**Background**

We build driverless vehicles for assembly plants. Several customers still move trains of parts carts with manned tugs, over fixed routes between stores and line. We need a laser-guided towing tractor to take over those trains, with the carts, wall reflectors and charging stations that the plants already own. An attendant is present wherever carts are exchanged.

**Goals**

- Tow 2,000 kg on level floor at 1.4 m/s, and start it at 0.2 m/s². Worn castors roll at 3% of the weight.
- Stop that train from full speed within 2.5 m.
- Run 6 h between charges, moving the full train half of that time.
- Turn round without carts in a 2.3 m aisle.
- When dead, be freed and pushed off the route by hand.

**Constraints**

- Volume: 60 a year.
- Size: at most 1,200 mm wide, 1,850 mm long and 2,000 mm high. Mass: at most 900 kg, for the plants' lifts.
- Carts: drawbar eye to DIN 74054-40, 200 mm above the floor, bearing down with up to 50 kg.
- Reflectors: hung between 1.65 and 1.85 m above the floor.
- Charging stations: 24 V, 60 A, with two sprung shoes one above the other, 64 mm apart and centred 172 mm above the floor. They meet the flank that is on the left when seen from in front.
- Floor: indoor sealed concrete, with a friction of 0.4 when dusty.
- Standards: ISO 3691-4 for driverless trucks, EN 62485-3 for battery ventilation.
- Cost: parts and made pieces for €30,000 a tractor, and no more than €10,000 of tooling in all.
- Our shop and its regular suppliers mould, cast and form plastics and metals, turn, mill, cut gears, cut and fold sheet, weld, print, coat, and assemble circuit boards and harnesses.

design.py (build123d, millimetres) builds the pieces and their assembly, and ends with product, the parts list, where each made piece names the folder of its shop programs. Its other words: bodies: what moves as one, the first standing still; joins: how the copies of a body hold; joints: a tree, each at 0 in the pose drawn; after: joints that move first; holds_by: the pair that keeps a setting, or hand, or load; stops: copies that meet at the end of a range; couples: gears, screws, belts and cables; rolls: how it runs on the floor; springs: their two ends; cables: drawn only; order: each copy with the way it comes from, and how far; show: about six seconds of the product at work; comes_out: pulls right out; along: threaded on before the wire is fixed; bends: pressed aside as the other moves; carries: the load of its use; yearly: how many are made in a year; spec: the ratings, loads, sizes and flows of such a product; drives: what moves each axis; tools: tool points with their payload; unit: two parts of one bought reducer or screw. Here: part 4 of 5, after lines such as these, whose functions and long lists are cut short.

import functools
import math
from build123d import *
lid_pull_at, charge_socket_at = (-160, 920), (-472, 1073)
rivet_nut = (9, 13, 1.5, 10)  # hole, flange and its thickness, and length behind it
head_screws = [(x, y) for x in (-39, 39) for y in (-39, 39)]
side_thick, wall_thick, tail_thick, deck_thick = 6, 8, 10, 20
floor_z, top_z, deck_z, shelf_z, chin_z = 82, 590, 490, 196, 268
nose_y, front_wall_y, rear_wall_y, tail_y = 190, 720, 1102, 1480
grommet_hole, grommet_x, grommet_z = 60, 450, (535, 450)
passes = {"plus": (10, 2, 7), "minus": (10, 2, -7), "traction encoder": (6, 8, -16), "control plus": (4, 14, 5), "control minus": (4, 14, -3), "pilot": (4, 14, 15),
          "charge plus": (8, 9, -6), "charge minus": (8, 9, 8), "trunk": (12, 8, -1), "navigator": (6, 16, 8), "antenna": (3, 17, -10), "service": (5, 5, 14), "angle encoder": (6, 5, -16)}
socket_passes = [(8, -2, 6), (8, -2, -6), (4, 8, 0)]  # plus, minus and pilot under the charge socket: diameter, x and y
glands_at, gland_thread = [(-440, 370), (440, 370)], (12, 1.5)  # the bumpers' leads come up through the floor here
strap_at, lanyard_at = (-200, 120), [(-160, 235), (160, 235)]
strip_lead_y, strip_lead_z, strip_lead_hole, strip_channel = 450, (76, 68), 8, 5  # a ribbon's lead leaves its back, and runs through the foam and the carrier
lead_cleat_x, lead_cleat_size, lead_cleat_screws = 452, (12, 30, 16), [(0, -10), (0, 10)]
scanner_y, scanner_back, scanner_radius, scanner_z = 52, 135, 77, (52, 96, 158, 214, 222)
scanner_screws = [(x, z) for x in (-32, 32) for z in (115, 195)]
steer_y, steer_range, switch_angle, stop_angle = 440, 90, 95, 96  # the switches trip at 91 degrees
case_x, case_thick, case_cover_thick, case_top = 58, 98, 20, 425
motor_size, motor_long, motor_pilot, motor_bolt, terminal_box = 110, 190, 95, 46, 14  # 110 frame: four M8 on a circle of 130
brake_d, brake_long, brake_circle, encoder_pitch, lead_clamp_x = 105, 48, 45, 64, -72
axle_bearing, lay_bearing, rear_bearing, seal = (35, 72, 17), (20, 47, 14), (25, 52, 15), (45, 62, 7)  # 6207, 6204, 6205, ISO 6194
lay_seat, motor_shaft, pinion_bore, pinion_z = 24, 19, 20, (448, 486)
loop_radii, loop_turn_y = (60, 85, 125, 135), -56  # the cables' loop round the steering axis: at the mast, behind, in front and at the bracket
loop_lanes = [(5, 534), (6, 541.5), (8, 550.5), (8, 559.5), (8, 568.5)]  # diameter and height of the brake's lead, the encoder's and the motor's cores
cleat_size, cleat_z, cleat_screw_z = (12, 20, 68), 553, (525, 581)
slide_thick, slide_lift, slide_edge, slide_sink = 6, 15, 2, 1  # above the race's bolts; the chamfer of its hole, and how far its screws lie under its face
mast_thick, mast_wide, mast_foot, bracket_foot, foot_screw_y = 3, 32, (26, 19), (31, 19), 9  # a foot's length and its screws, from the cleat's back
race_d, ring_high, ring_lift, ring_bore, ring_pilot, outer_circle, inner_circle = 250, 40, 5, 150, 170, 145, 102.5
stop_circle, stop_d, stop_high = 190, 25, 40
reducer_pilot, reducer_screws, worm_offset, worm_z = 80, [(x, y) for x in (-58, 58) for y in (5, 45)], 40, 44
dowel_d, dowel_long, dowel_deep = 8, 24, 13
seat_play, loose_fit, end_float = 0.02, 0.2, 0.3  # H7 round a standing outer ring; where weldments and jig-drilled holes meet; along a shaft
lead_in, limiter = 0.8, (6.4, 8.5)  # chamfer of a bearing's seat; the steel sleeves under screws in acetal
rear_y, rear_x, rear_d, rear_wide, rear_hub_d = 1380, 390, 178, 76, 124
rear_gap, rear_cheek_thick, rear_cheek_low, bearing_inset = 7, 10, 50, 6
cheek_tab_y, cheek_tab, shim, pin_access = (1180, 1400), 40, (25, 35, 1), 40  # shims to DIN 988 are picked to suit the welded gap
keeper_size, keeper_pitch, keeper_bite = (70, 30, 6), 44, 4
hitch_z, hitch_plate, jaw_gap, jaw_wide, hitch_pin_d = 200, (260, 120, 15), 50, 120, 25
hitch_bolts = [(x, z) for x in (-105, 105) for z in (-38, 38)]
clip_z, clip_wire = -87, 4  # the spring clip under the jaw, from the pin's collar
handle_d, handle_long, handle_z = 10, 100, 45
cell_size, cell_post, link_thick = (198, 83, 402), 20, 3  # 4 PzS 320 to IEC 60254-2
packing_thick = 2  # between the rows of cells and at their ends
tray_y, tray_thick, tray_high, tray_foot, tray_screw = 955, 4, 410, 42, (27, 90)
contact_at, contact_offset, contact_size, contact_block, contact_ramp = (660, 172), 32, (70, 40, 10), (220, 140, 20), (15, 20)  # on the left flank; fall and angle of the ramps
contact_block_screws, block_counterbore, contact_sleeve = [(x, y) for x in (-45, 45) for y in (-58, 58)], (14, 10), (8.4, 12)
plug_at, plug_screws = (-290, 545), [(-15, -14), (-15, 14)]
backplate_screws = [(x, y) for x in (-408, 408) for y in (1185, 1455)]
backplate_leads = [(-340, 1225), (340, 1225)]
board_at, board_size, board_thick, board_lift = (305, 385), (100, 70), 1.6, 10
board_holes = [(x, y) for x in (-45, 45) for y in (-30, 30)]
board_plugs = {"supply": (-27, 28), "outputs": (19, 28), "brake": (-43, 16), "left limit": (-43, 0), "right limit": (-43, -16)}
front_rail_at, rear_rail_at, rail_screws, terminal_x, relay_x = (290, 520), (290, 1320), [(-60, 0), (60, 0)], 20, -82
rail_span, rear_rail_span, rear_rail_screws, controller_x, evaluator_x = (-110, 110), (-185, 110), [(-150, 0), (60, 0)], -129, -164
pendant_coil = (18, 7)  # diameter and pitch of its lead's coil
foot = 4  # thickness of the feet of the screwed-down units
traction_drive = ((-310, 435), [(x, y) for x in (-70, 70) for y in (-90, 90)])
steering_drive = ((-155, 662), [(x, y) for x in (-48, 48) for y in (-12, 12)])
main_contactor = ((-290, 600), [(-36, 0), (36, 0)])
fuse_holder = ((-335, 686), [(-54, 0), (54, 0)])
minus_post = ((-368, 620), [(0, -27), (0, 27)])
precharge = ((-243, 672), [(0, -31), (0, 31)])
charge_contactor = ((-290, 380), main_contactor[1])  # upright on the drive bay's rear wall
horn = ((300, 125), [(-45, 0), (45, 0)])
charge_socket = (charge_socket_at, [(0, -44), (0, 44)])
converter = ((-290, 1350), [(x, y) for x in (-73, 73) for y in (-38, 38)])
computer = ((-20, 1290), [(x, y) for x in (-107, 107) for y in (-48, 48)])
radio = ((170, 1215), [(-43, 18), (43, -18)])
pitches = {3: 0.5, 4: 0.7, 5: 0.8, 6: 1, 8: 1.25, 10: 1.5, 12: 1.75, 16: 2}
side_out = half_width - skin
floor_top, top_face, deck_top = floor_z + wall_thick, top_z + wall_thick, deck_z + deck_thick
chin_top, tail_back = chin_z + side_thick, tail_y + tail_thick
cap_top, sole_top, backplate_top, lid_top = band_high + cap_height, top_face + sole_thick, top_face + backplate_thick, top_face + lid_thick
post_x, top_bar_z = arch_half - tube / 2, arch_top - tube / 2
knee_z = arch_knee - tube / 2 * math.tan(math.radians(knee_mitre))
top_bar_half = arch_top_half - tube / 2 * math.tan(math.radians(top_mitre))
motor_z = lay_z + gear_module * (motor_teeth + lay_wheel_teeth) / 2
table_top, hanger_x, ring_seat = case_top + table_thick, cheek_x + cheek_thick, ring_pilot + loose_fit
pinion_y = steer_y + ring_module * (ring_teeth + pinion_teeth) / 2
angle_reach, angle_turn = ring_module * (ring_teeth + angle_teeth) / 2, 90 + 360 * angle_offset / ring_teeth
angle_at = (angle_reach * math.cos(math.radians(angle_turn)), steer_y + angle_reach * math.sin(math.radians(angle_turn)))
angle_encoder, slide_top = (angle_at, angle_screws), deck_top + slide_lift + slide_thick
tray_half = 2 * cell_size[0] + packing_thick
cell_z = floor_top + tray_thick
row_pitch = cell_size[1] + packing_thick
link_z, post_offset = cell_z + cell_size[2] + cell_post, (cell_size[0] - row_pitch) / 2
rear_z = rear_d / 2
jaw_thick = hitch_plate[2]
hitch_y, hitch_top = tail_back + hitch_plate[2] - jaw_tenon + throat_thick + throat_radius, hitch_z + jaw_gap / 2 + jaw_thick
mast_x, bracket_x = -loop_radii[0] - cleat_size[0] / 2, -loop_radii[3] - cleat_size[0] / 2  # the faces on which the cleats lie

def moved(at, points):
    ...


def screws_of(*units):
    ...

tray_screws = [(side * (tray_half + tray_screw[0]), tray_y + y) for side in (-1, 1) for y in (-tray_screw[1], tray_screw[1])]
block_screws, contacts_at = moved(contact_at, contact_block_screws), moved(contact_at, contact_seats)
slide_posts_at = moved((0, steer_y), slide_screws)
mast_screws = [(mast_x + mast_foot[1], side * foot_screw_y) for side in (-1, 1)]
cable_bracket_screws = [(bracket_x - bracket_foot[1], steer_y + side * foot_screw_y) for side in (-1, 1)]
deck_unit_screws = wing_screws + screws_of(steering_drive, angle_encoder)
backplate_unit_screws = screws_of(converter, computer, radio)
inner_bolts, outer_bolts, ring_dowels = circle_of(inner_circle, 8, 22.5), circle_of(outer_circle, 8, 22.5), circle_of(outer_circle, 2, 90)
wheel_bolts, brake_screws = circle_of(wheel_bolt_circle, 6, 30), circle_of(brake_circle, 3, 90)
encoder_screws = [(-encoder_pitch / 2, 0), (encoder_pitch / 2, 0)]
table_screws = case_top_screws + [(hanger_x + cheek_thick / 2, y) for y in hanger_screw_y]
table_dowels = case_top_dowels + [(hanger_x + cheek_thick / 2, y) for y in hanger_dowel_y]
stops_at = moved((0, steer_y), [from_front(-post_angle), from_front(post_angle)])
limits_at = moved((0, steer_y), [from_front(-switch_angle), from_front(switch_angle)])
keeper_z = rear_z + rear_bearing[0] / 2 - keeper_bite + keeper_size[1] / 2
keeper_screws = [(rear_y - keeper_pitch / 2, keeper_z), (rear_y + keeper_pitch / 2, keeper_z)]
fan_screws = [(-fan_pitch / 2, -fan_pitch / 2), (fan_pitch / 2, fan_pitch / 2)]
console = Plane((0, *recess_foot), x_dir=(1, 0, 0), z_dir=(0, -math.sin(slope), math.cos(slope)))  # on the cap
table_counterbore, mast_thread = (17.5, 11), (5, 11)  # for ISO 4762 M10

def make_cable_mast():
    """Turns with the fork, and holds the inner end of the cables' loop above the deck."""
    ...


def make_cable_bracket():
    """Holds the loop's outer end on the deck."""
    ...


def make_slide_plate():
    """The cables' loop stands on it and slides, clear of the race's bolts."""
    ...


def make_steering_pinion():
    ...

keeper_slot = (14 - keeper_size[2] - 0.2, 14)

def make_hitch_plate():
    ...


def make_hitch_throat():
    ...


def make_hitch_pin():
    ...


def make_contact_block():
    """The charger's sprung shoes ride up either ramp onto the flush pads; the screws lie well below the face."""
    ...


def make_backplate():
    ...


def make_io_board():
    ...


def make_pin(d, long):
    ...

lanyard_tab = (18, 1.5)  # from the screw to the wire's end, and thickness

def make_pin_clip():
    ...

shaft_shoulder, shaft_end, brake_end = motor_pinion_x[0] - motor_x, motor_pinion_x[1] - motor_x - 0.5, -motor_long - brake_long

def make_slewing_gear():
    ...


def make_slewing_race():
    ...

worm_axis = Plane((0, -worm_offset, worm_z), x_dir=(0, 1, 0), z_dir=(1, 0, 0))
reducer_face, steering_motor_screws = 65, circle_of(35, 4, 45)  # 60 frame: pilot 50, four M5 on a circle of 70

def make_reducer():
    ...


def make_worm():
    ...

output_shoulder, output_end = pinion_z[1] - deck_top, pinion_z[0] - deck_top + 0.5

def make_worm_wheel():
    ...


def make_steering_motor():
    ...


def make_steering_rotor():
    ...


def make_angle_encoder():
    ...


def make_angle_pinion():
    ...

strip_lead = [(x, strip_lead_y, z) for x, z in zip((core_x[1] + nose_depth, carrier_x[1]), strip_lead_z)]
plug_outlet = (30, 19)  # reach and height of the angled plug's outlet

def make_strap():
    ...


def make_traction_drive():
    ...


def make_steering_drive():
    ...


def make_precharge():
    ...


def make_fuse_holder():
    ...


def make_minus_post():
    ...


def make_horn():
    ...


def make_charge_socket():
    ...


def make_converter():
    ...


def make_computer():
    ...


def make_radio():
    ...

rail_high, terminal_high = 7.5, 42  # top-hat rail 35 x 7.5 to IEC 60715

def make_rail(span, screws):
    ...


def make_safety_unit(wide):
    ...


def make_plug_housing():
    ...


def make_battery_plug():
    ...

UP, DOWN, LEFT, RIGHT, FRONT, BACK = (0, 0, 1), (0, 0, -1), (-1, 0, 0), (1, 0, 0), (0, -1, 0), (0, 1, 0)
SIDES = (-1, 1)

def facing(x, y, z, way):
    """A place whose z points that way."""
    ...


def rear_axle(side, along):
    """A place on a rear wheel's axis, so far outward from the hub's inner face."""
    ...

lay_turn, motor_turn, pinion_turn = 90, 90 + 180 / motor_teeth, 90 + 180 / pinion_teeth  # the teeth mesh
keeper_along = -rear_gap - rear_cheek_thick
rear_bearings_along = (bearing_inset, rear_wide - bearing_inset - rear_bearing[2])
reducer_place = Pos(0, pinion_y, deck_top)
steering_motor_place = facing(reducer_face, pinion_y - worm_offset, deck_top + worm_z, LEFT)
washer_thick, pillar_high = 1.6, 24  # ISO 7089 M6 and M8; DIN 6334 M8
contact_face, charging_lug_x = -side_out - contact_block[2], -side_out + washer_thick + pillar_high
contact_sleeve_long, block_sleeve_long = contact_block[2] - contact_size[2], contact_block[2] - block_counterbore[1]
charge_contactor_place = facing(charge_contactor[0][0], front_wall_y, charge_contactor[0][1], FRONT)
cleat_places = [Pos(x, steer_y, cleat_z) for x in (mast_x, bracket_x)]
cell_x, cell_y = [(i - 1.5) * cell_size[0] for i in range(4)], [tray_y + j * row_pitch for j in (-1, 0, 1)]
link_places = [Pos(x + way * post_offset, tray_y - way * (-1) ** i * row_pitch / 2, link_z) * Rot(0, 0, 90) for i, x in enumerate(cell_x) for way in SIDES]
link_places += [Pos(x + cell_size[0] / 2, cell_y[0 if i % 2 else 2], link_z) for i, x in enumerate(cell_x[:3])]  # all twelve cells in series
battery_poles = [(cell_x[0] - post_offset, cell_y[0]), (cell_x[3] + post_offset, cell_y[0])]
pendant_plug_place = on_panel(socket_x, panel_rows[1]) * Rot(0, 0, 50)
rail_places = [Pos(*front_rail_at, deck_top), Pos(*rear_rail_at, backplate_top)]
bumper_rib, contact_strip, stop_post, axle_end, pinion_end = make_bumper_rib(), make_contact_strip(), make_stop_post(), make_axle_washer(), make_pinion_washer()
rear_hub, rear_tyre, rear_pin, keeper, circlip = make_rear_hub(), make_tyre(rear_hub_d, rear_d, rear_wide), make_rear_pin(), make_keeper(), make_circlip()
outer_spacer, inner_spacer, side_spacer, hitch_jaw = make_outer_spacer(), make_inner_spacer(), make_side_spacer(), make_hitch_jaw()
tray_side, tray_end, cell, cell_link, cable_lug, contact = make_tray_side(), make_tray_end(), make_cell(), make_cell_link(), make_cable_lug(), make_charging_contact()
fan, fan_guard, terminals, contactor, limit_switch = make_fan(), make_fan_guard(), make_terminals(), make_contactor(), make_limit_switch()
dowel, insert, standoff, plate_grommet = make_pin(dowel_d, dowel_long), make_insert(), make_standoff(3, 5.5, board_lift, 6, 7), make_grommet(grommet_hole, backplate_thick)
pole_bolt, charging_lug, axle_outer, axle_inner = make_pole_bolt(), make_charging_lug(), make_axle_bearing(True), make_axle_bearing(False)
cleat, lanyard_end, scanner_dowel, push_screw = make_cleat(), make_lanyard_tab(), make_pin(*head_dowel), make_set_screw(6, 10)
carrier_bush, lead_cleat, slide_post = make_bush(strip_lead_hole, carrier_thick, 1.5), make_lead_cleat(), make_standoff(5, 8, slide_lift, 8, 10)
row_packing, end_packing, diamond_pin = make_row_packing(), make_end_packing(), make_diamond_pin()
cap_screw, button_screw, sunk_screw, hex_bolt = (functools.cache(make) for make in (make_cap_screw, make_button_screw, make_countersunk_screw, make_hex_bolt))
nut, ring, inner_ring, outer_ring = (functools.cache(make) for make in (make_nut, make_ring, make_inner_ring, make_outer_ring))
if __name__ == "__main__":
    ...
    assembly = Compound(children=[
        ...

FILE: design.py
        *[Pos(x, steer_y + y, table_top - table_counterbore[1]) * cap_screw(10, 30) for x, y in table_screws],  # Table screw
        *[Pos(x, steer_y + y, case_top - dowel_long / 2) * dowel for x, y in table_dowels[::2]],  # Table dowel
        Pos(0, steer_y, case_top - dowel_long / 2) * Pos(*table_dowels[1]) * Rot(0, 0, 90) * diamond_pin,  # Diamond pin-3
        Pos(0, steer_y, case_top - dowel_long / 2) * Pos(*table_dowels[3]) * Rot(0, 0, 90) * diamond_pin,  # Diamond pin-4
        Pos(0, steer_y, table_top - dowel_long / 2) * Pos(*ring_dowels[0]) * dowel,  # Ring dowel-1
        Pos(0, steer_y, table_top - dowel_long / 2) * Pos(*ring_dowels[1]) * Rot(0, 0, 90) * diamond_pin,  # Diamond pin-5
        Pos(0, steer_y, table_top) * make_slewing_gear(),  # Slewing gear-1
        Pos(0, steer_y, table_top) * make_slewing_race(),  # Slewing race-1
        *[Pos(x, steer_y + y, table_top + ring_high - 13) * cap_screw(12, 45) for x, y in outer_bolts],  # Ring bolt
        *[Pos(x, steer_y + y, deck_top) * cap_screw(12, 40) for x, y in inner_bolts],  # Race bolt
        *[Pos(x, y, deck_top) * slide_post for x, y in slide_posts_at],  # Slide post
        Pos(0, steer_y, slide_top) * make_slide_plate(),  # Slide plate-1
        *[Pos(x, y, slide_top - slide_sink) * sunk_screw(5, 12) for x, y in slide_posts_at],  # Slide screw
        Pos(mast_x, steer_y, table_top) * make_cable_mast(),  # Cable mast-1
        Pos(bracket_x, steer_y, deck_top) * make_cable_bracket(),  # Cable bracket-1
        *[Pos(x, y, z + mast_thick) * cap_screw(5, 12) for points, z in ((moved((0, steer_y), mast_screws), table_top), (cable_bracket_screws, deck_top)) for x, y in points],  # Mast screw
        *[place * cleat for place in cleat_places],  # Cleat
        *[facing(x + cleat_size[0], steer_y, z, RIGHT) * button_screw(4, 16) for x in (mast_x, bracket_x) for z in cleat_screw_z],  # Cleat screw
        *[place * stop_post for place in [Pos(0, steer_y - stop_circle, table_top)] + [facing(x, y, deck_z, DOWN) for x, y in stops_at]],  # Stop post
        *[place * cap_screw(12, 40) for place in [facing(0, steer_y - stop_circle, case_top, DOWN)] + [Pos(x, y, deck_top) for x, y in stops_at]],  # Post screw
        *[Pos(x, y, deck_top) * limit_switch for x, y in limits_at],  # Limit switch
        *[Pos(x, y, deck_top) * nut(12, 18, 6) for x, y in limits_at],  # Limit nut

        Pos(*angle_at, deck_top) * make_angle_encoder(),  # Angle encoder-1
        Pos(*angle_at, deck_top) * Rot(0, 0, angle_turn) * make_angle_pinion(),  # Angle pinion-1
        reducer_place * make_reducer(),  # Reducer-1
        reducer_place * worm_axis.location * make_worm(),  # Worm-1
        reducer_place * Rot(0, 0, pinion_turn) * make_worm_wheel(),  # Worm wheel-1
        *[reducer_place * Pos(x, y, 10) * cap_screw(8, 20) for x, y in reducer_screws],  # Reducer screw
        Pos(0, pinion_y, pinion_z[0]) * Rot(0, 0, pinion_turn) * make_steering_pinion(),  # Steering pinion-1
        steering_motor_place * make_steering_motor(),  # Steering motor-1
        steering_motor_place * make_steering_rotor(),  # Steering rotor-1
        *[steering_motor_place * Pos(x, y, -8) * Rot(180, 0, 0) * cap_screw(5, 16) for x, y in steering_motor_screws],  # Steering screw

        *[rear_axle(side, 0) * rear_hub for side in SIDES],  # Rear hub
        *[rear_axle(side, rear_wide / 2) * rear_tyre for side in SIDES],  # Rear tyre
        *[rear_axle(side, along) * outer_ring(rear_bearing) for side in SIDES for along in rear_bearings_along],  # Rear bearing outer
        *[rear_axle(side, along) * inner_ring(rear_bearing) for side in SIDES for along in rear_bearings_along],  # Rear bearing inner
        *[rear_axle(side, bearing_inset + rear_bearing[2]) * outer_spacer for side in SIDES],  # Outer spacer
        *[rear_axle(side, bearing_inset + rear_bearing[2]) * inner_spacer for side in SIDES],  # Inner spacer
        *[rear_axle(side, along) * side_spacer for side in SIDES for along in (end_float + shim[2] - rear_gap, rear_wide - bearing_inset)],  # Side spacer
        *[rear_axle(side, along) * ring(*shim, 0.1) for side in SIDES for along in (end_float - rear_gap, rear_wide + rear_gap - end_float - shim[2])],  # Shim
        *[rear_axle(side, bearing_inset) * circlip for side in SIDES],  # Circlip
        *[rear_axle(side, keeper_along - keeper_slot[1]) * rear_pin for side in SIDES],  # Rear pin
        *[rear_axle(side, keeper_along - keeper_size[2]) * Pos(0, keeper_z - rear_z) * keeper for side in SIDES],  # Keeper
        *[facing(side * (rear_x - rear_wide / 2 + keeper_along - keeper_size[2]), y, z, (-side, 0, 0)) * hex_bolt(8, 16) for side in SIDES for y, z in keeper_screws],  # Keeper screw
        facing(0, tail_back, hitch_z, BACK) * make_hitch_plate(),  # Hitch plate-1
        *[Pos(0, hitch_y, hitch_z + way * (jaw_gap / 2 + jaw_thick)) * Rot(0, 90 + 90 * way, 0) * hitch_jaw for way in SIDES],  # Hitch jaw
        Pos(0, hitch_y, hitch_z) * make_hitch_throat(),  # Hitch throat-1
        *[facing(x, tail_back + hitch_plate[2], hitch_z + z, BACK) * hex_bolt(16, 50) for x, z in hitch_bolts],  # Hitch bolt
        *[facing(x, tail_y, hitch_z + z, FRONT) * ring(17, 30, 3) for x, z in hitch_bolts],  # Hitch washer
        *[facing(x, tail_y - 3, hitch_z + z, FRONT) * nut(16, 24, 14.8, 4.8) for x, z in hitch_bolts],  # Hitch nut
        Pos(0, hitch_y, hitch_top) * make_hitch_pin(),  # Hitch pin-1
        facing(-handle_long / 2, hitch_y, hitch_top + handle_z, RIGHT) * make_pin(handle_d, handle_long),  # Pin handle-1
        Pos(0, hitch_y, hitch_top + clip_z) * make_pin_clip(),  # Pin clip-1
        *[facing(x, tail_back, z, BACK) * Rot(0, 0, 180) * lanyard_end for x, z in lanyard_at],  # Lanyard tab
        *[facing(x, tail_back + lanyard_tab[1], z, BACK) * button_screw(6, 10) for x, z in lanyard_at],  # Lanyard screw
        facing(strap_at[0], tail_y, strap_at[1], FRONT) * make_strap(),  # Antistatic strap-1
        facing(strap_at[0], tail_y - 3, strap_at[1], FRONT) * button_screw(6, 12),  # Strap screw-1

        *[Pos(0, tray_y, floor_top) * Rot(0, 0, turn) * tray_side for turn in (0, 180)],  # Tray side
        *[Pos(side * tray_half, tray_y, floor_top) * Rot(0, 0, 90 - 90 * side) * tray_end for side in SIDES],  # Tray end
        *[Pos(x, y, cell_z) * cap_screw(8, 12) for x, y in tray_screws],  # Tray screw
        *[Pos(x, y, cell_z) * cell for x in cell_x for y in cell_y],  # Cell
        *[facing(0, tray_y + side * row_pitch / 2, cell_z, FRONT) * row_packing for side in SIDES],  # Row packing
        *[facing(side * (tray_half - packing_thick / 2), tray_y, cell_z, RIGHT) * end_packing for side in SIDES],  # End packing
        *[place * cell_link for place in link_places],  # Cell link
        *[Pos(x, y, link_z) * cable_lug for x, y in battery_poles],  # Cable lug
        *[Pos(x + way * post_offset, y, link_z + link_thick) * pole_bolt for x in cell_x for y in cell_y for way in SIDES],  # Pole bolt
        facing(plug_at[0], front_wall_y + wall_thick, plug_at[1], BACK) * make_plug_housing(),  # Plug housing-1
        facing(plug_at[0], front_wall_y + wall_thick, plug_at[1], BACK) * make_battery_plug(),  # Battery plug-1
        *[facing(x, front_wall_y + wall_thick + 26, z, BACK) * cap_screw(5, 35) for x, z in moved(plug_at, plug_screws)],  # Plug screw
        facing(contact_face, *contact_at, LEFT) * make_contact_block(),  # Contact block-1
        *[facing(-side_out, y, z, LEFT) * ring(*limiter, block_sleeve_long, 0.2) for y, z in block_screws],  # Block sleeve
        *[facing(contact_face, y, z, LEFT) * contact for y, z in contacts_at],  # Charging contact
        *[facing(contact_face, y, z, LEFT) * sunk_screw(8, 60) for y, z in contacts_at],  # Contact screw
        *[facing(-side_out, y, z, LEFT) * ring(*contact_sleeve, contact_sleeve_long, 0.2) for y, z in contacts_at],  # Contact sleeve
        *[facing(-side_out, y, z, RIGHT) * ring(8.4, 16, washer_thick) for y, z in contacts_at],  # Contact washer
        *[facing(-side_out + washer_thick, y, z, RIGHT) * nut(8, 13, pillar_high) for y, z in contacts_at],  # Contact pillar
        *[facing(charging_lug_x + link_thick, y, z, RIGHT) * nut(8, 13, 6.8) for y, z in contacts_at],  # Contact nut
        *[facing(charging_lug_x, y, z, RIGHT) * Rot(0, 0, turn) * charging_lug for (y, z), turn in zip(contacts_at, (-90, 180))],  # Charging lug
        *[facing(-side_out - block_sleeve_long, y, z, LEFT) * ring(6.4, 12, washer_thick) for y, z in block_screws],  # Block washer
        *[facing(-side_out - block_sleeve_long - washer_thick, y, z, LEFT) * cap_screw(6, 20) for y, z in block_screws],  # Block screw
        charge_contactor_place * contactor,  # Charge contactor-1
        *[charge_contactor_place * Pos(x, y, foot) * cap_screw(5, 12) for x, y in charge_contactor[1]],  # Contactor screw
        Pos(*charge_socket[0], top_face) * make_charge_socket(),  # Charge socket-1
        Pos(*horn[0], chin_top) * make_horn(),  # Horn-1
        *[Pos(x, y, z + foot) * cap_screw(5, 12) for unit, z in ((charge_socket, top_face), (horn, chin_top)) for x, y in screws_of(unit)],  # Unit screw

        Pos(*traction_drive[0], deck_top) * make_traction_drive(),  # Traction drive-1
        Pos(*steering_drive[0], deck_top) * make_steering_drive(),  # Steering drive-1
        Pos(*main_contactor[0], deck_top) * contactor,  # Main contactor-1
        Pos(*fuse_holder[0], deck_top) * make_fuse_holder(),  # Fuse holder-1
        Pos(*minus_post[0], deck_top) * make_minus_post(),  # Minus post-1
        Pos(*precharge[0], deck_top) * make_precharge(),  # Precharge unit-1
        *[Pos(x, y, deck_top + foot) * cap_screw(5, 12) for x, y in deck_unit_screws],  # Deck screw
        *[Pos(x, y, deck_top) * standoff for x, y in moved(board_at, board_holes)],  # Standoff
        Pos(*board_at, deck_top + board_lift) * make_io_board(),  # IO board-1
        *[Pos(x, y, deck_top + board_lift + board_thick) * cap_screw(3, 6) for x, y in moved(board_at, board_holes)],  # Board screw
        Pos(0, 0, top_face) * make_backplate(),  # Backplate-1
        *[Pos(x, y, backplate_top) * button_screw(6, 12) for x, y in backplate_screws],  # Backplate screw
        *[Pos(x, y, top_face) * plate_grommet for x, y in backplate_leads],  # Plate grommet
        Pos(*converter[0], backplate_top) * make_converter(),  # Converter-1
        Pos(*computer[0], backplate_top) * make_computer(),  # Computer-1
        Pos(*radio[0], backplate_top) * make_radio(),  # Radio-1
        *[Pos(x, y, backplate_top + foot) * cap_screw(5, 10) for x, y in backplate_unit_screws],  # Control screw
        rail_places[0] * make_rail(rail_span, rail_screws),  # Rail-1
        rail_places[1] * make_rail(rear_rail_span, rear_rail_screws),  # Rear rail-1
        *[place * Pos(x, y, 1) * button_screw(5, 8) for place, points in zip(rail_places, (rail_screws, rear_rail_screws)) for x, y in points],  # Rail screw
        *[place * Pos(terminal_x, 0) * terminals for place in rail_places],  # Terminals
        rail_places[1] * Pos(relay_x, 0) * make_safety_unit(45),  # Safety relay-1
        rail_places[1] * Pos(controller_x, 0) * make_safety_unit(45),  # Safety controller-1
        rail_places[1] * Pos(evaluator_x, 0) * make_safety_unit(22.5),  # Edge evaluator-1
    ])


# ======== The product's description
ORANGE, BLACK = "#e28800 paint", "#1d1f21 paint"
S235, DC01, GEAR_STEEL, BRIGHT = "mild steel S235", "steel DC01", "case-hardening steel 16MnCr5", "free-cutting steel 11SMnPb30"


def made(material, finish, *names):
    return {name: {"folder": name.lower().replace(" ", "_"), "material": material, "finish": finish} for name in names}


def standard(what, *names, **more):
    return {name: {"bought": what, **more} for name in names}


def bought(what, finish, grams, material="steel", **more):
    return {"bought": what, "finish": finish, "grams": grams, "material": material, **more}


def thread(d, start, end, male=False, pitch=None):
    return {"male": male, "d": d, "pitch": pitch or pitches[d], "from": list(start), "to": list(end)}


def some(name, *numbers):
    return [f"{name}-{k}" for k in numbers]


def many(name, count):
    return some(name, *range(1, count + 1))


def one(*names):
    return [f"{name}-1" for name in names]


def joined(how, first, *others):
    return [[first, other, how] for other in others]


def paired(how, firsts, seconds):
    return [[a, b, how] for a, b in zip(firsts, seconds)]


def put(copies, way=None, travel=60):
    return {"put": copies, "from": list(way), "travel": travel} if way else {"put": copies}


def led_in(copies, *path):
    return {"put": copies, "path": [list(move) for move in path]}


def group(name, *steps):
    return {"group": name, "steps": list(steps)}


def cable(d, finish, through):
    return {"d": d, "finish": finish, "through": [[body, [round(v, 2) for v in at], [round(v, 4) for v in way]] for body, at, way in through]}


def lead(d, finish, *corners):
    """A cable along straight runs that are joined by bends of four diameters; a corner on a moving body ends in the body's name."""
    points, bodies = [Vector(*corner[:3]) for corner in corners], [(*corner, "frame")[3] for corner in corners]
    ways = [(b - a).normalized() for a, b in zip(points, points[1:])]
    wanted = [0] + [4 * d * math.tan(math.radians(a.get_angle(b)) / 2) for a, b in zip(ways, ways[1:])] + [0]
    room = [min(1, (b - a).length / (p + q + 1e-9)) for a, b, p, q in zip(points, points[1:], wanted, wanted[1:])]
    through = [(bodies[0], points[0], ways[0])]
    for k in range(1, len(points) - 1):
        back = wanted[k] * min(room[k - 1], room[k])
        through += [(bodies[k], points[k] - ways[k - 1] * back, ways[k - 1]), (bodies[k], points[k] + ways[k] * back, ways[k])]
    through.append((bodies[-1], points[-1], ways[-1]))
    return cable(d, finish, through[:1] + [b for a, b in zip(through, through[1:]) if (b[1] - a[1]).length > 0.5])


def coil(d, finish, size, *spine):
    """A coiled length of cable round a curve through the points; it begins and ends at the bottom."""
    (across, pitch), curve, through = size, Edge.make_spline([Vector(*point) for point in spine]), []
    quarters = 4 * round(curve.length / pitch)
    for k in range(quarters + 1):
        along = curve % (k / quarters)
        out = Vector(UP).cross(along).normalized().rotate(Axis((0, 0, 0), along), 90 * (k - 1))
        through.append(("frame", curve @ (k / quarters) + out * across / 2, (along * pitch + along.cross(out) * math.pi * across).normalized()))
    return cable(d, finish, through)


def in_one(*lengths):
    """Lengths of one cable, which curves freely from each to the next."""
    return {**lengths[0], "through": [point for length in lengths for point in length["through"]]}


RED_CORE, BLACK_CORE, GREY_CABLE, ORANGE_CABLE, YELLOW_CABLE, GREEN_CABLE = "red plastic", "black plastic", "grey plastic", "orange plastic", "yellow plastic", "green plastic"
lane_z, rear_lane_z, stud_z, lug_z, clamp_z = top_z - 8, backplate_top + 76, deck_top + 35, link_z + 7.5, motor_z + motor_size / 2 + 8  # heights at which the cables run


def on_unit(unit, x, y, z, base=deck_top):
    """A point on a screwed-down unit."""
    return unit[0][0] + x, unit[0][1] + y, base + z


def terminal(number, row=-1, rail_at=front_rail_at):
    """The x and y of one of a strip's fifteen pairs of terminals, in its front or its rear row."""
    return rail_at[0] + terminal_x + 10 * (number - 8), rail_at[1] + 18 * row


def to_front_strip(number, y, z=lane_z, row=-1):
    """The end of a cable that crosses at y and drops into a terminal on the drive deck."""
    x, end = terminal(number, row)
    return (x, y, z), (x, end, lane_z), (x, end, deck_top + terminal_high)


def to_rear_strip(number, y, row=-1, z=rear_lane_z):
    x, end = terminal(number, row, rear_rail_at)
    return (x, y, z), (x, end, z), (x, end, backplate_top + terminal_high)


def in_seal(side, name, y, row=0):
    """A point at y, in line with a cable's way through the upper or the lower seals."""
    _, out, up = passes[name]
    return side * (grommet_x + out), y, grommet_z[row] + up


def to_the_backplate(side, name, high):
    """Along one side through the walls' seals, and up through the backplate's grommet."""
    _, out, up = passes[name]
    x, y = side * (backplate_leads[1][0] + out), backplate_leads[1][1] + up
    return in_seal(side, name, front_wall_y - 30), in_seal(side, name, y), (x, y, grommet_z[0] + up), (x, y, high)


def under_socket(k, z):
    return *moved(charge_socket_at, [socket_passes[k][1:]])[0], z


def along_the_wall(lane, number, *start):
    """Up from a unit on the deck, back to the cross wall, along it, and forward to a terminal."""
    (x, y, _), back = start[-1], front_wall_y - 4 - 5 * lane
    return lead(4, GREY_CABLE, *start, (x, y, lane_z), (x, back, lane_z), *to_front_strip(number, back, row=1))


def from_ribbon(side, body, *beyond):
    """Inside the foam, through the carrier to its cleat, and in a bight under the floor, which takes up the stroke, to the gland."""
    (x, y), z = glands_at[1], strip_lead_z[1]
    moving = [(side * at[0], *at[1:], body) for at in (*strip_lead, (lead_cleat_x - 40, strip_lead_y, z))]
    return in_one(lead(4, YELLOW_CABLE, *moving), lead(4, YELLOW_CABLE, (side * (lead_cleat_x - 40), y, z - 2), (side * x, y, z - 2), (side * x, y, 300), *beyond))


def down_the_arch(y):
    """Inside the top bar, the right-hand brace and the post."""
    return (top_bar_half, y, top_bar_z), (post_x, y, knee_z), (post_x, y, grommet_z[0])


def round_the_axis(lane, finish, below, *beyond):
    """From the motor up through the slewing ring to the mast's cleat, and once round the axis to the bracket's: a loop 660 long that bends in and out as the fork turns, and never twists."""
    (d, z), (mast, behind, ahead, bracket), (x, y, _), grip = loop_lanes[lane], loop_radii, below[-1], cleat_size[1] / 2
    rising = [*below, (x, y, z), (x, steer_y + loop_turn_y, z), (-mast, steer_y + loop_turn_y, z), (-mast, steer_y + grip, z)]
    inner, outer = lead(d, finish, *[(*corner, "fork") for corner in rising]), lead(d, finish, (-bracket, steer_y - grip, z), *beyond)
    return in_one(inner, cable(d, finish, [("fork", (0, steer_y + behind, z), RIGHT), ("frame", (0, steer_y - ahead, z), LEFT)]), outer)


def to_traction_drive(lane, y):
    z = loop_lanes[lane][1]
    return (-loop_radii[3], traction_drive[0][1] + y, z), on_unit(traction_drive, 82, y, z - deck_top)


def on_charge_contactor(x, y, z):
    return tuple((charge_contactor_place * Pos(x, y, z)).position)


def from_safety_unit(x, y, z, number):
    """Out of the front of a unit on the rear rail, and along at y to a terminal."""
    x += rear_rail_at[0]
    return (x, rear_rail_at[1] - 48, z), (x, y, z), *to_rear_strip(number, y, z=z)


def to_board(plug, z=lane_z):
    x, y = moved(board_at, [board_plugs[plug]])[0]
    return (x, y, z), (x, y, deck_top + board_lift + board_thick + 8)


def rear_wheel_steps(k, side):
    inward = (-side, 0, 0)
    return [group(f"rear wheel {k}",
                  put([f"Rear hub-{k}"]), put([f"Rear tyre-{k}"], inward, 90),
                  put([f"Rear bearing outer-{2 * k}", f"Rear bearing inner-{2 * k}"], inward, 90), put([f"Outer spacer-{k}", f"Inner spacer-{k}"], inward, 70),
                  put([f"Rear bearing outer-{2 * k - 1}", f"Rear bearing inner-{2 * k - 1}"], inward, 40), put([f"Circlip-{k}"], inward, 20),
                  put([f"Side spacer-{2 * k - 1}"], inward, 20), put([f"Side spacer-{2 * k}"], (side, 0, 0), 20),
                  put([f"Shim-{2 * k - 1}"], inward, 20), put([f"Shim-{2 * k}"], (side, 0, 0), 20)),
            put([f"@rear wheel {k}"], DOWN, 200), put([f"Rear pin-{k}"], inward, 130), led_in([f"Keeper-{k}"], (0, 0, 8), (-60 * side, 0, 0), (0, 0, -150)),
            put(some("Keeper screw", 2 * k - 1, 2 * k), inward, 30)]


def bumper_copies(k):
    # The springs are listed with the bumper, but each has one end on its guide block
    return [f"Bumper carrier-{k}", f"Bumper rib-{k}", safety_edges[k - 1], f"Contact strip-{k}", f"Carrier bush-{k}", f"Lead cleat-{k}", *some("Rib screw", 2 * k - 1, 2 * k),
            *[f"{name}-{3 * k - n}" for name in ("Guide rod", "Rod screw", "Bumper spring") for n in range(3)]]


def rear_wheel_copies(k):
    return [f"Rear hub-{k}", f"Rear tyre-{k}", f"Outer spacer-{k}", f"Circlip-{k}", *some("Rear bearing outer", 2 * k - 1, 2 * k)]


panel_out, panel_in = tuple(console.z_dir), tuple(-console.z_dir)
panel_controls = one("Green lamp", "Amber lamp", "Red lamp", "White button", "Key switch", "Service socket") + many("Black button", 2)
side_plates, bay_walls, safety_edges = one("Contact side plate", "Side plate"), one("Cross wall", "Rear wall"), one("Left safety edge", "Safety edge")
neck_z, coil_z = hitch_top + 25, cap_top + pendant_coil[0] / 2 + 3.5
clip_pull = 110  # the clip's tip is then clear of the jaw
m22 = [thread(22, (0, 0, 0), (0, 0, -16), True, 1.5)]
pendant_outlet = [tuple((pendant_plug_place * Pos(plug_outlet[0] + on, 0, plug_outlet[1])).position) for on in (0, 22)]
TRACTION_MOTOR, STEERING_MOTOR = "servo motor 24 V 1.5 kW 5 Nm 3000 rpm, 110 frame, keyed shaft 19 with an oil seal", "servo motor 24 V 400 W 1.27 Nm 3000 rpm, 60 frame, absolute encoder"
REDUCER, SLEWING_RING = "worm reducer size 40, 40:1, 41 Nm, keyed output shaft 20, free worm end with a hexagon of 10", "sealed four-point slewing bearing, 110 outer teeth module 3"
BRAKE, ENCODER = "spring-applied brake 8 Nm, coil 24 V 25 W, with a latching hand release and its switch", "sine-cosine safety encoder 1024 lines 5 V"
SAFETY_SCANNER, NAVIGATOR = "safety laser scanner 190 degrees 4 m, eight switched field sets, 24 V 19 W", "laser navigation scanner with its own head motor, 6 rev/s, 24 V 12 W"
STOP_BUTTON = "emergency stop button 22 mm, two break contacts, 24 V 3 A"
ANGLE_ENCODER = "safety encoder for slewing rings, absolute multiturn, two channels, with its pinion of 17 teeth module 3, 24 V 2 W"
DISPLAY, METER, BEACON = "operator terminal with keys and digital inputs, CAN, 24 V 4 W", "battery meter 96 x 96, snap-in, CAN, 24 V 2 W", "flashing LED beacon 24 V 5 W, M22 stem"
PLUG, PENDANT_PLUG = "battery connector pair 175 A", "circular connector 12 poles, 22 mm socket and angled bayonet plug"

product = {
    "name": "Laser-guided towing tractor",
    "yearly": 60,
    "pieces": {
        **made(S235, BLACK, "Floor", "Side plate", "Nose plate", "Cross wall", "Tail plate", "Top plate", "Chin plate", "Skirt", "Drive deck", "Power wing", "Control wing", "Shelf", "Wheel cheek", "Lug"),
        **made(S235, BLACK, "Contact side plate", "Rear wall", "Tail beam", "Battery fin", "Guide bar"),
        **made(DC01, ORANGE, "Front cover", "Side panel", "Rear panel", "Drive lid", "Battery lid", "Rear hood", "Hood back", "Cover rest"),
        **made(DC01, BLACK, "Hood face", "Hood ledge"),
        **made("ABS", "#1d1f21 plastic", "Cap", "Cap post"),
        **made("aluminium 5052-H32", BLACK, "Control panel"),
        **made(S235, BLACK, "Arch sole", "Arch post", "Arch brace", "Arch top", "Crossbar", "Upright", "Scanner seat", "Scanner bracket", "Tray side", "Tray end"),
        **made("aluminium 6061-T6", BLACK, "Pedestal"),
        **made("aluminium 6061-T6", "aluminium", "Gear case", "Case cover"),
        **made("acetal (POM)", "black plastic", "Guide block", "Contact block", "Slide plate"),
        **made("PP", "white plastic", "Row packing", "End packing"),
        **made("stainless steel 303", "stainless steel", "Guide rod"),
        **made("spring steel", "steel", "Bumper spring"),
        **made(S235, "zinc steel", "Turntable", "Keeper", "Backplate", "Cable mast", "Cable bracket"),
        **made(S235, "blackened steel", "Fork cheek", "Hanger", "Retainer"),
        **made(GEAR_STEEL, "steel", "Axle gear", "Layshaft", "Motor pinion", "Steering pinion"),
        **made("alloy steel 42CrMo4", "steel", "Lay wheel"),
        **made("alloy steel 42CrMo4", "blackened steel", "Axle", "Rear pin", "Hitch pin"),
        **made("steel C45", "blackened steel", "Wheel hub", "Wheel rim", "Rear hub"),
        **made(BRIGHT, "blackened steel", "Stop post", "Axle spacer", "Lay spacer", "Axle washer", "Pinion washer", "Outer spacer", "Inner spacer", "Side spacer", "Tray pin"),
        **made("structural steel S355", BLACK, "Hitch plate", "Hitch jaw", "Hitch throat", "Bumper carrier", "Bumper rib"),
        **made("copper", "copper", "Charging contact"),
        **made("FR4", "green plastic", "IO board"),

        # Screws in the steered unit, the wheels and the bumpers have a locking and sealing patch to DIN 267-27, which isn't drawn
        **standard("ISO7380 M6x10", "Front screw", "Face screw", finish="blackened steel"),
        **standard("ISO7380 M6x10", "Cover screw", "Lid screw", "Hood screw", "Lanyard screw"),
        **standard("ISO7380 M6x12", "Strap screw", "Backplate screw"),
        **standard("ISO7380 M5x8", "Rail screw"),
        **standard("ISO7380 M4x16", "Fan screw", "Cleat screw", finish="blackened steel"),
        **standard("ISO7380 M4x20", "Rib screw", finish="blackened steel"),
        **standard("ISO7380 M4x12", "Panel screw", finish="blackened steel"),
        **standard("ISO7380 M3x6", "Lamp screw"),
        **standard("ISO4762 M3x6", "Board screw"),
        **standard("ISO4762 M3x8", "Encoder screw"),
        **standard("ISO4762 M5x10", "Control screw"),
        **standard("ISO4762 M5x12", "Unit screw", "Deck screw", "Contactor screw", "Mast screw"),
        **standard("ISO4762 M5x16", "Steering screw"),
        **standard("ISO4762 M5x35", "Plug screw"),
        **standard("ISO4762 M5x55", "Brake screw"),
        **standard("ISO4762 M6x12", "Scanner screw", "Bracket screw", finish="blackened steel"),
        **standard("ISO4762 M6x8", "Lid peg"),
        **standard("ISO4762 M6x20", "Cap screw", "Block screw"),
        **standard("ISO4762 M6x20", "Pull screw", finish="blackened steel"),
        **standard("ISO4026 M6x10", "Push screw", finish="blackened steel"),
        **standard("ISO4762 M6x35", "Case screw"),
        **standard("ISO4762 M6x35", "Pedestal screw", finish="blackened steel"),
        **standard("ISO4762 M6x50", "Guide screw", finish="blackened steel"),
        **standard("ISO4762 M8x12", "Tray screw"),
        **standard("ISO4762 M8x20", "Arch screw", "Reducer screw"),
        **standard("ISO4762 M8x25", "Motor screw"),
        **standard("ISO4762 M10x30", "Wheel bolt", "Table screw"),
        **standard("ISO4762 M12x40", "Race bolt", "Post screw", "Cheek bolt"),
        **standard("ISO4762 M12x45", "Ring bolt"),
        **standard("ISO10642 M5x12", "Retainer screw", "Slide screw"),
        **standard("ISO10642 M6x20", "Rod screw", "Pinion screw"),
        **standard("ISO10642 M8x60", "Contact screw", finish="brass"),
        **standard("ISO10642 M10x30", "Axle screw"),
        **standard("ISO4017 M8x16", "Keeper screw"),
        **standard("ISO4017 M10x16", "Filler plug"),
        **standard("ISO4017 M16x50", "Hitch bolt"),
        **standard("ISO10511 M4", "Panel nut"),
        **standard("ISO7040 M16", "Hitch nut"),
        **standard("ISO4032 M8", "Contact nut", finish="brass"),
        **standard("ISO4035 M12x1", "Limit nut"),
        **standard("ISO7089 M6", "Guide washer", "Block washer", finish="blackened steel"),
        **standard("ISO7089 M8", "Contact washer", finish="brass"),
        **standard("ISO7089 M16", "Hitch washer"),
        **standard("ISO2338 8x24", "Case dowel", "Table dowel", "Ring dowel", "Cheek dowel"),
        **standard("ISO2338 6x35", "Scanner dowel"),
        **standard("INSERT M6x12", "Cap insert"),
        **standard("MAGNET 30x6", "Magnet"),
        **standard("GLAND M12", "Gland"),
        **standard("BEARING 6204", "Lay bearing outer", "Lay bearing inner"),
        **standard("BEARING 6205", "Rear bearing outer", "Rear bearing inner"),
        **standard("ring nut M22 x 1.5", "Device nut", "Cap nut", "Hood nut", finish="black plastic", material="PA6", grams=2, threads=[thread(22, (0, 0, 0), (0, 0, 6), pitch=1.5)]),
        "Axle bearing outer": bought("ball bearing 6207-2RS, 35 x 72 x 17", "steel", 190),
        "Axle bearing inner": bought("ball bearing 6207-2RS, 35 x 72 x 17", "steel", 100),
        "Axle seal": bought("shaft seal 45 x 62 x 7 NBR", "black rubber", 20, "rubber NBR"),
        "Sealing cap": bought("gearbox end cap 22 x 7, NBR on a steel cup", "black rubber", 5, "rubber NBR"),
        "Diamond pin": bought("dowel pin 8 x 24 with a diamond head, hardened and ground, shank p6, head g6", "steel", 8),
        "Hub key": bought("parallel key DIN 6885 A 12 x 8 x 63", "steel", 45),
        "Gear key": bought("parallel key DIN 6885 AB 10 x 8 x 32", "steel", 19),
        "Lay key": bought("parallel key DIN 6885 A 8 x 7 x 22", "steel", 9),
        "Circlip": bought("circlip DIN 472 52 x 2", "blackened steel", 8, "spring steel", flexible=True),
        "Arch dowel": bought("grooved pin ISO 8745 8 x 18", "steel", 7),
        "Contact pillar": bought("coupling nut DIN 6334 M8", "brass", 20, "brass", threads=[thread(8, (0, 0, 0), (0, 0, pillar_high))]),
        "Pin handle": bought("grooved pin ISO 8742 10 x 100", "zinc steel", 60),
        "Pin clip": bought("spring cotter clip DIN 11024, wire 4", "zinc steel", 19, "spring steel", flexible=True),
        "Sealing ring": bought("sealing ring DIN 7603 A 10 x 16 x 1", "copper", 1, "copper"),
        "Breather": bought("breather plug M10 with a splash baffle", "brass", 15, "brass", threads=[thread(10, (0, 0, 0), (0, 0, -10), True)]),
        "Shim": bought("shim ring DIN 988 25 x 35 x 1", "steel", 4),
        "Contact sleeve": bought("spacer sleeve 8.4 x 12 x 10", "brass", 5, "brass"),
        "Lanyard tab": bought("tab of a wire lanyard 2 x 400", "stainless steel", 6, "stainless steel 304"),
        "Cleat": bought("split cable cleat for five cables of 5 to 8", "black plastic", 14, "PA6"),
        "Rivet nut": bought("knurled blind rivet nut M6", "blackened steel", 4, threads=[thread(6, (0, 0, -rivet_nut[2]), (0, 0, rivet_nut[3]))]),
        "Standoff": bought("hexagon standoff M3 x 10, male and female", "brass", 2, "brass", threads=[thread(3, (0, 0, 0), (0, 0, -6), True), thread(3, (0, 0, board_lift), (0, 0, board_lift - 7))]),
        "Slide post": bought("hexagon standoff M5 x 15, male and female", "zinc steel", 6, threads=[thread(5, (0, 0, 0), (0, 0, -8), True), thread(5, (0, 0, slide_lift), (0, 0, slide_lift - 10))]),
        "Lead cleat": bought("split cable cleat for a cable of 4, with two M4 inserts", "black plastic", 8, "PA6",
                             threads=[thread(4, (x, y, lead_cleat_size[2] / 2), (x, y, lead_cleat_size[2])) for x, y in lead_cleat_screws]),
        **{name: bought(f"cable entry seal IP66 for a hole of 60 in 8 plate, pierced for cables of {sizes}", "black rubber", 22, "rubber EPDM")
           for name, sizes in (("Power seal", "10, 10, 6, 4 and 4"), ("Charging seal", "8 and 8"), ("Control seal", "6, 4, 4 and 4"), ("Signal seal", "12, 6, 6, 5 and 3"))},
        "Socket seal": bought("ribbed cable entry plug IP66 for a hole of 34, pierced for cables of 8, 8 and 4", "black rubber", 11, "rubber EPDM"),
        "Plate grommet": bought("grommet for a hole of 60 in 5 plate", "black rubber", 16, "rubber EPDM"),
        "Lead grommet": bought("grommet for a hole of 28 in 8 plate", "black rubber", 5, "rubber EPDM"),
        "Chin grommet": bought("grommet for a hole of 28 in 6 plate", "black rubber", 4, "rubber EPDM"),
        "Arch grommet": bought("grommet for a hole of 24 in 3 plate", "black rubber", 3, "rubber EPDM"),
        "Lead bush": bought("ribbed push-in bush for a hole of 34", "black plastic", 2, "PA6"),
        "Tail bush": bought("push-in wall sleeve for a hole of 20, 70 long", "black rubber", 10, "rubber EPDM"),
        "Carrier bush": bought("ribbed push-in bush for a hole of 8", "black plastic", 0.3, "PA6"),
        "Beam plug": bought("ribbed end plug for tube 60 x 40 x 3", "black plastic", 18, "LDPE"),
        "Edge trim": bought("clip-on edge trim for 8 plate", "black rubber", 10, "rubber EPDM"),
        "Lead clamp": bought("self-adhesive cable clamp 44 x 10", "black plastic", 2, "PA6"),
        "Guide sleeve": bought("compression limiter M6, 8.5 x 40", "zinc steel", 8),
        "Block sleeve": bought("compression limiter M6, 8.5 x 10", "zinc steel", 2),
        "Drive tyre": bought("press-on tyre 254 x 102 x 165, polyurethane on a steel band", "#d9a21b plastic", 5400, "polyurethane"),
        "Rear tyre": bought("press-on tyre 178 x 76 x 124, polyurethane on a steel band", "#d9a21b plastic", 2200, "polyurethane"),
        "Traction motor": bought(TRACTION_MOTOR, "black paint", 5000, "aluminium", threads=[thread(5, (x, y, -motor_long), (x, y, 10 - motor_long)) for x, y in brake_screws]),
        "Traction rotor": bought(TRACTION_MOTOR, "steel", 2400, threads=[thread(6, (0, 0, shaft_end), (0, 0, shaft_end - 18))]),
        "Brake": bought(BRAKE, "zinc steel", 1700, threads=[thread(3, (x, y, -brake_long), (x, y, 8 - brake_long)) for x, y in encoder_screws]),
        "Brake disc": bought(BRAKE, "dark grey plastic", 150),
        "Brake lever": bought(BRAKE, "zinc steel", 180),
        "Encoder": bought(ENCODER, "black plastic", 80, "PBT-GF30"),
        "Encoder disc": bought(ENCODER, "aluminium", 10, "aluminium"),
        "Slewing gear": bought(SLEWING_RING, "steel", 11000),
        "Slewing race": bought(SLEWING_RING, "steel", 9800, threads=[thread(12, (x, y, ring_lift + ring_high), (x, y, ring_lift + ring_high - 24)) for x, y in inner_bolts]),
        "Reducer": bought(REDUCER, "#3565a8 paint", 1800, "aluminium", threads=[thread(5, (reducer_face, y - worm_offset, worm_z + z), (reducer_face - 10, y - worm_offset, worm_z + z)) for y, z in steering_motor_screws]),
        "Worm": bought(REDUCER, "steel", 330),
        "Worm wheel": bought(REDUCER, "bronze", 720, threads=[thread(6, (0, 0, output_end), (0, 0, output_end + 18))]),
        "Steering motor": bought(STEERING_MOTOR, "black paint", 950, "aluminium"),
        "Steering rotor": bought(STEERING_MOTOR, "steel", 400),
        "Limit switch": bought("inductive proximity switch M12 x 1, 4 mm, 24 V", "nickel", 30, "brass", threads=[thread(12, (0, 0, 24), (0, 0, -deck_thick), True, 1)]),
        "Angle encoder": bought(ANGLE_ENCODER, "yellow paint", 450, "aluminium"),
        "Angle pinion": bought(ANGLE_ENCODER, "steel", 380),
        "Safety scanner": bought(SAFETY_SCANNER, "#18191b paint", 3000, "aluminium", threads=[thread(6, (x, scanner_back - scanner_y, z), (x, scanner_back - scanner_y - 11, z)) for x, z in scanner_screws]),
        "Scanner window": bought(SAFETY_SCANNER, "#050506 plastic", 200, "PC"),
        "Scanner cap": bought(SAFETY_SCANNER, "#e3c400 paint", 80, "aluminium"),
        "Scanner display": bought(SAFETY_SCANNER, "#3a3c34 plastic", 10, "PC"),
        "Navigation scanner": bought(NAVIGATOR, "#222527 paint", 1500, "aluminium", threads=[thread(6, (x, y, 0), (x, y, 15)) for x, y in head_screws]),
        "Laser head": bought(NAVIGATOR, "#b8382e paint", 120, "aluminium"),
        "Antenna": bought("stub antenna 2.4 GHz, M6 stem", "black plastic", 8, "ABS", threads=[thread(6, (0, 0, 0), (0, 0, -8), True)]),
        "Safety edge": bought("foam safety bumper with a sealed skin, right hand", "black rubber", 550, "polyurethane foam"),
        "Left safety edge": bought("foam safety bumper with a sealed skin, left hand", "black rubber", 550, "polyurethane foam"),
        "Tail edge": bought("hollow bumper profile 45 x 40, EPDM", "black rubber", 1000, "rubber EPDM"),
        "Flank edge": bought("soft hollow bumper profile 26 x 18, EPDM", "black rubber", 350, "rubber EPDM"),
        "Flank strip": bought("ribbon switch 18 x 6, self-adhesive, 24 V, wired through by a lead of four cores", "#a8222f plastic", 110, "TPE"),
        "Flank bush": bought("ribbed push-in bush for a hole of 8", "black plastic", 0.3, "PA6"),
        **standard("ribbon switch 18 x 6, self-adhesive, 24 V, with its end resistor of 8.2 kOhm", "Contact strip", "Tail strip", finish="#a8222f plastic", material="TPE", grams=110),
        "Pull": bought("recessed pull 80 x 60, snap-in, for 2 sheet", "#d2d5d6 plastic", 30, "ABS"),
        "Lid pull": bought("recessed pull 80 x 60, snap-in, for 3 sheet", "#d2d5d6 plastic", 30, "ABS"),
        "Meter": bought(METER, "black plastic", 250, "ABS"),
        "Meter face": bought(METER, "#6f8489 plastic", 20, "PC"),
        "Display": bought(DISPLAY, "#a9afb0 plastic", 320, "ABS"),
        "Display window": bought(DISPLAY, "#15181a plastic", 5, "PC"),
        "Display key": bought(DISPLAY, "#33383b plastic", 1, "PC"),
        "Green lamp": bought("pilot lamp 22 mm green, LED 24 V 0.4 W", "#2fd68c plastic", 20, "PC", threads=m22),
        "Amber lamp": bought("pilot lamp 22 mm amber, LED 24 V 0.4 W", "#f07c1c plastic", 20, "PC", threads=m22),

        "Red lamp": bought("pilot lamp 22 mm red, LED 24 V 0.4 W", "#8c1420 plastic", 20, "PC", threads=m22),
        "Black button": bought("push button 22 mm black, 24 V 3 A", "#3b4145 plastic", 25, "PA6", threads=m22),
        "White button": bought("push button 22 mm white, 24 V 3 A", "white plastic", 25, "PA6", threads=m22),
        "Key switch": bought("key switch 22 mm, three positions, two channels, 24 V 3 A", "chrome", 50, "zinc", threads=m22),
        "Pendant socket": bought(PENDANT_PLUG, "nickel", 30, "zinc", threads=m22),
        "Pendant plug": bought(PENDANT_PLUG, "#2b2a26 plastic", 30, "PA6"),
        "Service socket": bought("service socket 22 mm, Ethernet", "nickel", 30, "zinc", threads=m22),
        "Stop switch": bought(STOP_BUTTON, "chrome", 60, "zinc", threads=m22),
        "Stop head": bought(STOP_BUTTON, "#b3161f plastic", 10, "PA6"),
        "Stop collar": bought("emergency stop backing disc 60", "yellow plastic", 4, "PVC"),
        "Beacon base": bought(BEACON, "#24292b plastic", 90, "ABS", threads=m22),
        "Beacon body": bought(BEACON, "#d2d5d6 plastic", 120, "ABS"),
        "Beacon lens": bought(BEACON, "#a30f22 plastic", 50, "PC"),
        "Side lamp": bought("amber side marker lamp, LED 24 V 1 W", "#9a5410 plastic", 30, "PC"),
        "Rear lamp": bought("amber indicator lamp, LED 24 V 2 W, M22 stem", "#f0a018 plastic", 70, "PC", threads=m22),
        "Fan": bought("fan 80 x 80 x 25, 24 V 2 W", "black plastic", 85, "PBT-GF30", threads=[thread(4, (x, y, 0), (x, y, -25)) for x, y in fan_screws]),
        "Fan guard": bought("domed fan guard 80", "#1d1f21 plastic", 20, "ABS"),
        "Pendant": bought("manual control pendant with a three-position enabling switch and a coiled lead of 3.5 m, 24 V 1 W", "#2a2d30 plastic", 400, "ABS"),
        "Antistatic strap": bought("antistatic strap 25 x 3", "black rubber", 14, "rubber EPDM"),
        "Traction drive": bought("servo drive 24 V, 100 A rated, 200 A peak, separate logic supply 24 V 8 W, CAN, safe torque off, buffered encoder output", "#2a2d30 paint", 2100, "aluminium"),
        "Steering drive": bought("servo drive 24 V, 25 A rated, 60 A peak, separate logic supply 24 V 5 W, CAN, safe torque off, own fuse", "aluminium", 550, "aluminium"),
        "Main contactor": bought("sealed DC contactor 24 V 150 A with a mirror contact, coil 8 W", "black plastic", 480, "PBT-GF30"),
        "Precharge unit": bought("precharge unit 24 V with a relay, a resistor of 10 Ohm and a fuse of 5 A, coil 1 W", "aluminium", 140, "aluminium"),
        "Charge contactor": bought("sealed DC contactor 24 V 150 A, coil 8 W", "black plastic", 480, "PBT-GF30"),
        "Fuse holder": bought("fuse holder with fuses of 125 A for the drives, 80 A for charging and 15 A for the controls", "#7a1f1a plastic", 280, "PBT-GF30"),
        "Minus post": bought("insulated distribution post 250 A", "black plastic", 110, "PBT-GF30"),
        "Horn": bought("sounder 24 V 6 W", "black plastic", 220, "ABS"),
        "Charge socket": bought("charging socket 175 A with pilot contacts, surface mounted", "#e8930c plastic", 260, "PC"),
        "Converter": bought("isolated DC converter 24 V to 24 V 240 W", "aluminium", 850, "aluminium"),
        "Computer": bought("vehicle computer, fanless, CAN with its end resistor of 120 Ohm, Ethernet and digital outputs, 24 V 20 W", "#4a5056 paint", 1700, "aluminium"),
        "Radio": bought("wireless LAN client 24 V 4 W", "#3565a8 paint", 250, "aluminium"),
        "Rail": bought("top-hat rail 35 x 7.5 x 220", "zinc steel", 75),
        "Rear rail": bought("top-hat rail 35 x 7.5 x 295", "zinc steel", 100),
        "Terminals": bought("strip of 30 two-level spring terminals 24 A, with one plug-in mini blade fuse of 3 A and three of 2 A", "grey plastic", 330, "PA6"),
        "Safety relay": bought("two-channel safety relay 24 V 3 W, contacts 6 A", "yellow plastic", 320, "PA6"),
        "Safety controller": bought("programmable safety controller, 20 safe inputs, 8 safe outputs, two encoder inputs with speed, direction and angle monitors, 24 V 6 W", "yellow plastic", 300, "PA6"),
        "Edge evaluator": bought("evaluator for three circuits of ribbon switches with 8.2 kOhm, two safe outputs, 24 V 3 W", "yellow plastic", 180, "PA6"),
        "Cell": bought("lead-acid traction cell 2 V 320 Ah, 4 PzS", "#c9ccc8 plastic", 19500, "PP", threads=[thread(10, (x, 0, link_z - cell_z), (x, 0, link_z - cell_z - 21)) for x in (-post_offset, post_offset)]),
        "Pole bolt": bought("pole bolt M10 x 20 with an insulated head", "black plastic", 22, threads=[thread(10, (0, 0, 0), (0, 0, -20), True)]),
        "Cell link": bought("flexible cell connector 35 mm2, fully insulated, M10 at 85 centres", "black rubber", 60, "copper"),
        "Cable lug": bought("battery end terminal 25 mm2, M10, fully insulated, moulded onto its lead", "black rubber", 35, "copper"),
        "Charging lug": bought("crimp lug 16 mm2, M8", "tin", 12, "copper"),
        "Plug housing": bought(PLUG, "red plastic", 150, "PC"),
        "Battery plug": bought(PLUG, "red plastic", 150, "PC"),
    },
    "bodies": {
        "frame": ["Floor-1"],
        "fork": [*one("Gear case", "Case cover", "Breather", "Hanger", "Fork cheek", "Retainer", "Axle seal", "Sealing cap", "Traction motor", "Lead clamp", "Brake", "Encoder"),
                 *one("Turntable", "Slewing gear", "Stop post", "Post screw", "Cable mast", "Cleat"), *many("Cheek bolt", 4), *many("Retainer screw", 4),
                 *many("Filler plug", 2), *many("Sealing ring", 3), *many("Mast screw", 2), *many("Cleat screw", 2),
                 *many("Case screw", 10), *one("Case dowel", "Cheek dowel", "Ring dowel"), *many("Axle bearing outer", 2), *many("Lay bearing outer", 2), *many("Motor screw", 4), *many("Brake screw", 3),
                 *many("Encoder screw", 2), *many("Table screw", 8), *many("Table dowel", 2), *many("Diamond pin", 5), *many("Ring bolt", 8)],
        "drive wheel": [*one("Axle", "Hub key", "Gear key", "Wheel hub", "Wheel rim", "Drive tyre", "Axle spacer", "Axle gear"), *many("Axle bearing inner", 2), *many("Wheel bolt", 6), *many("Axle washer", 2), *many("Axle screw", 2)],
        "layshaft": [*one("Layshaft", "Lay key", "Lay wheel", "Lay spacer"), *many("Lay bearing inner", 2)],
        "traction rotor": one("Traction rotor", "Motor pinion", "Pinion washer", "Pinion screw", "Brake disc", "Encoder disc"),
        "brake lever": one("Brake lever"),
        "steering pinion": [*one("Worm wheel", "Steering pinion"), "Pinion washer-2", "Pinion screw-2"],
        "steering rotor": one("Steering rotor", "Worm"),
        "angle pinion": one("Angle pinion"),
        "left wheel": rear_wheel_copies(1),
        "right wheel": rear_wheel_copies(2),
        "left bumper": bumper_copies(1),
        "right bumper": bumper_copies(2),
        "laser head": one("Laser head"),
        "hitch pin": one("Hitch pin", "Pin handle"),
        "pin clip": one("Pin clip"),
    },
    "joins": [
        # MIG fillet welds in the chassis, the arch, the hitch, the bumpers and the tray, unbroken round the battery bay's walls; TIG at the hood's back and ledge and the front cover's rests
        *joined("weld", "Floor-1", "Nose plate-1", *bay_walls, *side_plates, *many("Skirt", 2)),
        *[join for plate in side_plates for join in joined("weld", plate, *one("Nose plate", "Tail plate", "Shelf"), *bay_walls)],
        *joined("weld", "Top plate-1", *one("Nose plate", "Tail plate"), *bay_walls, *side_plates),
        *paired("weld", many("Lug", 10), ["Top plate-1"] * 10),
        *[join for fin in many("Battery fin", 2) for join in joined("weld", fin, "Floor-1", "Cross wall-1")],
        *[join for bar in many("Guide bar", 4) for join in joined("weld", bar, "Floor-1", "Top plate-1")],
        *paired("weld", many("Bumper carrier", 2), many("Bumper rib", 2)),
        *joined("weld", "Front cover-1", *many("Cover rest", 4)),
        *[join for plate in one("Drive deck", "Power wing", "Control wing") for join in joined("weld", plate, "Nose plate-1", "Cross wall-1")],
        *joined("weld", "Drive deck-1", "Power wing-1", "Control wing-1"),
        *joined("weld", "Shelf-1", "Rear wall-1", "Tail plate-1", *many("Wheel cheek", 4)),
        *joined("weld", "Tail plate-1", "Tail beam-1", *many("Wheel cheek", 4)),
        *joined("weld", "Chin plate-1", "Nose plate-1", *many("Skirt", 2)),
        *joined("weld", "Arch sole-1", *many("Arch post", 2), *many("Upright", 2)),
        *joined("weld", "Crossbar-1", *many("Arch post", 2), *many("Upright", 2)),
        *joined("weld", "Arch top-1", *many("Arch brace", 2), "Scanner seat-1"),
        *paired("weld", many("Arch post", 2), many("Arch brace", 2)),
        *joined("weld", "Hitch plate-1", *many("Hitch jaw", 2)),
        *joined("weld", "Hitch throat-1", *many("Hitch jaw", 2)),
        *joined("weld", "Tray side-1", "Tray side-2", *many("Tray end", 2), "Lug-11"),
        *joined("weld", "Tray side-2", *many("Tray end", 2)),
        *joined("weld", "Rear hood-1", "Hood back-1"),
        *joined("weld", "Hood face-1", "Hood ledge-1"),
        *joined("press", "Gear case-1", *one("Axle seal", "Sealing cap", "Case dowel", "Diamond pin", "Table dowel"), "Diamond pin-3"),  # cover and motor sit on liquid gasket, which isn't drawn
        *joined("press", "Hanger-1", "Table dowel-2", "Cheek dowel-1", *some("Diamond pin", 2, 4)),
        *joined("press", "Floor-1", *many("Tray pin", 2)),
        *joined("press", "Cross wall-1", *one("Power seal", "Charging seal", "Signal seal")),
        *joined("press", "Rear wall-1", "Control seal-1", "Signal seal-2"),
        *joined("press", "Tail plate-1", "Tail bush-1"),
        *joined("press", "Tail beam-1", *many("Beam plug", 2)),
        *paired("press", many("Bumper carrier", 2), many("Carrier bush", 2)),
        *joined("press", "Pedestal-1", *many("Scanner dowel", 2)),
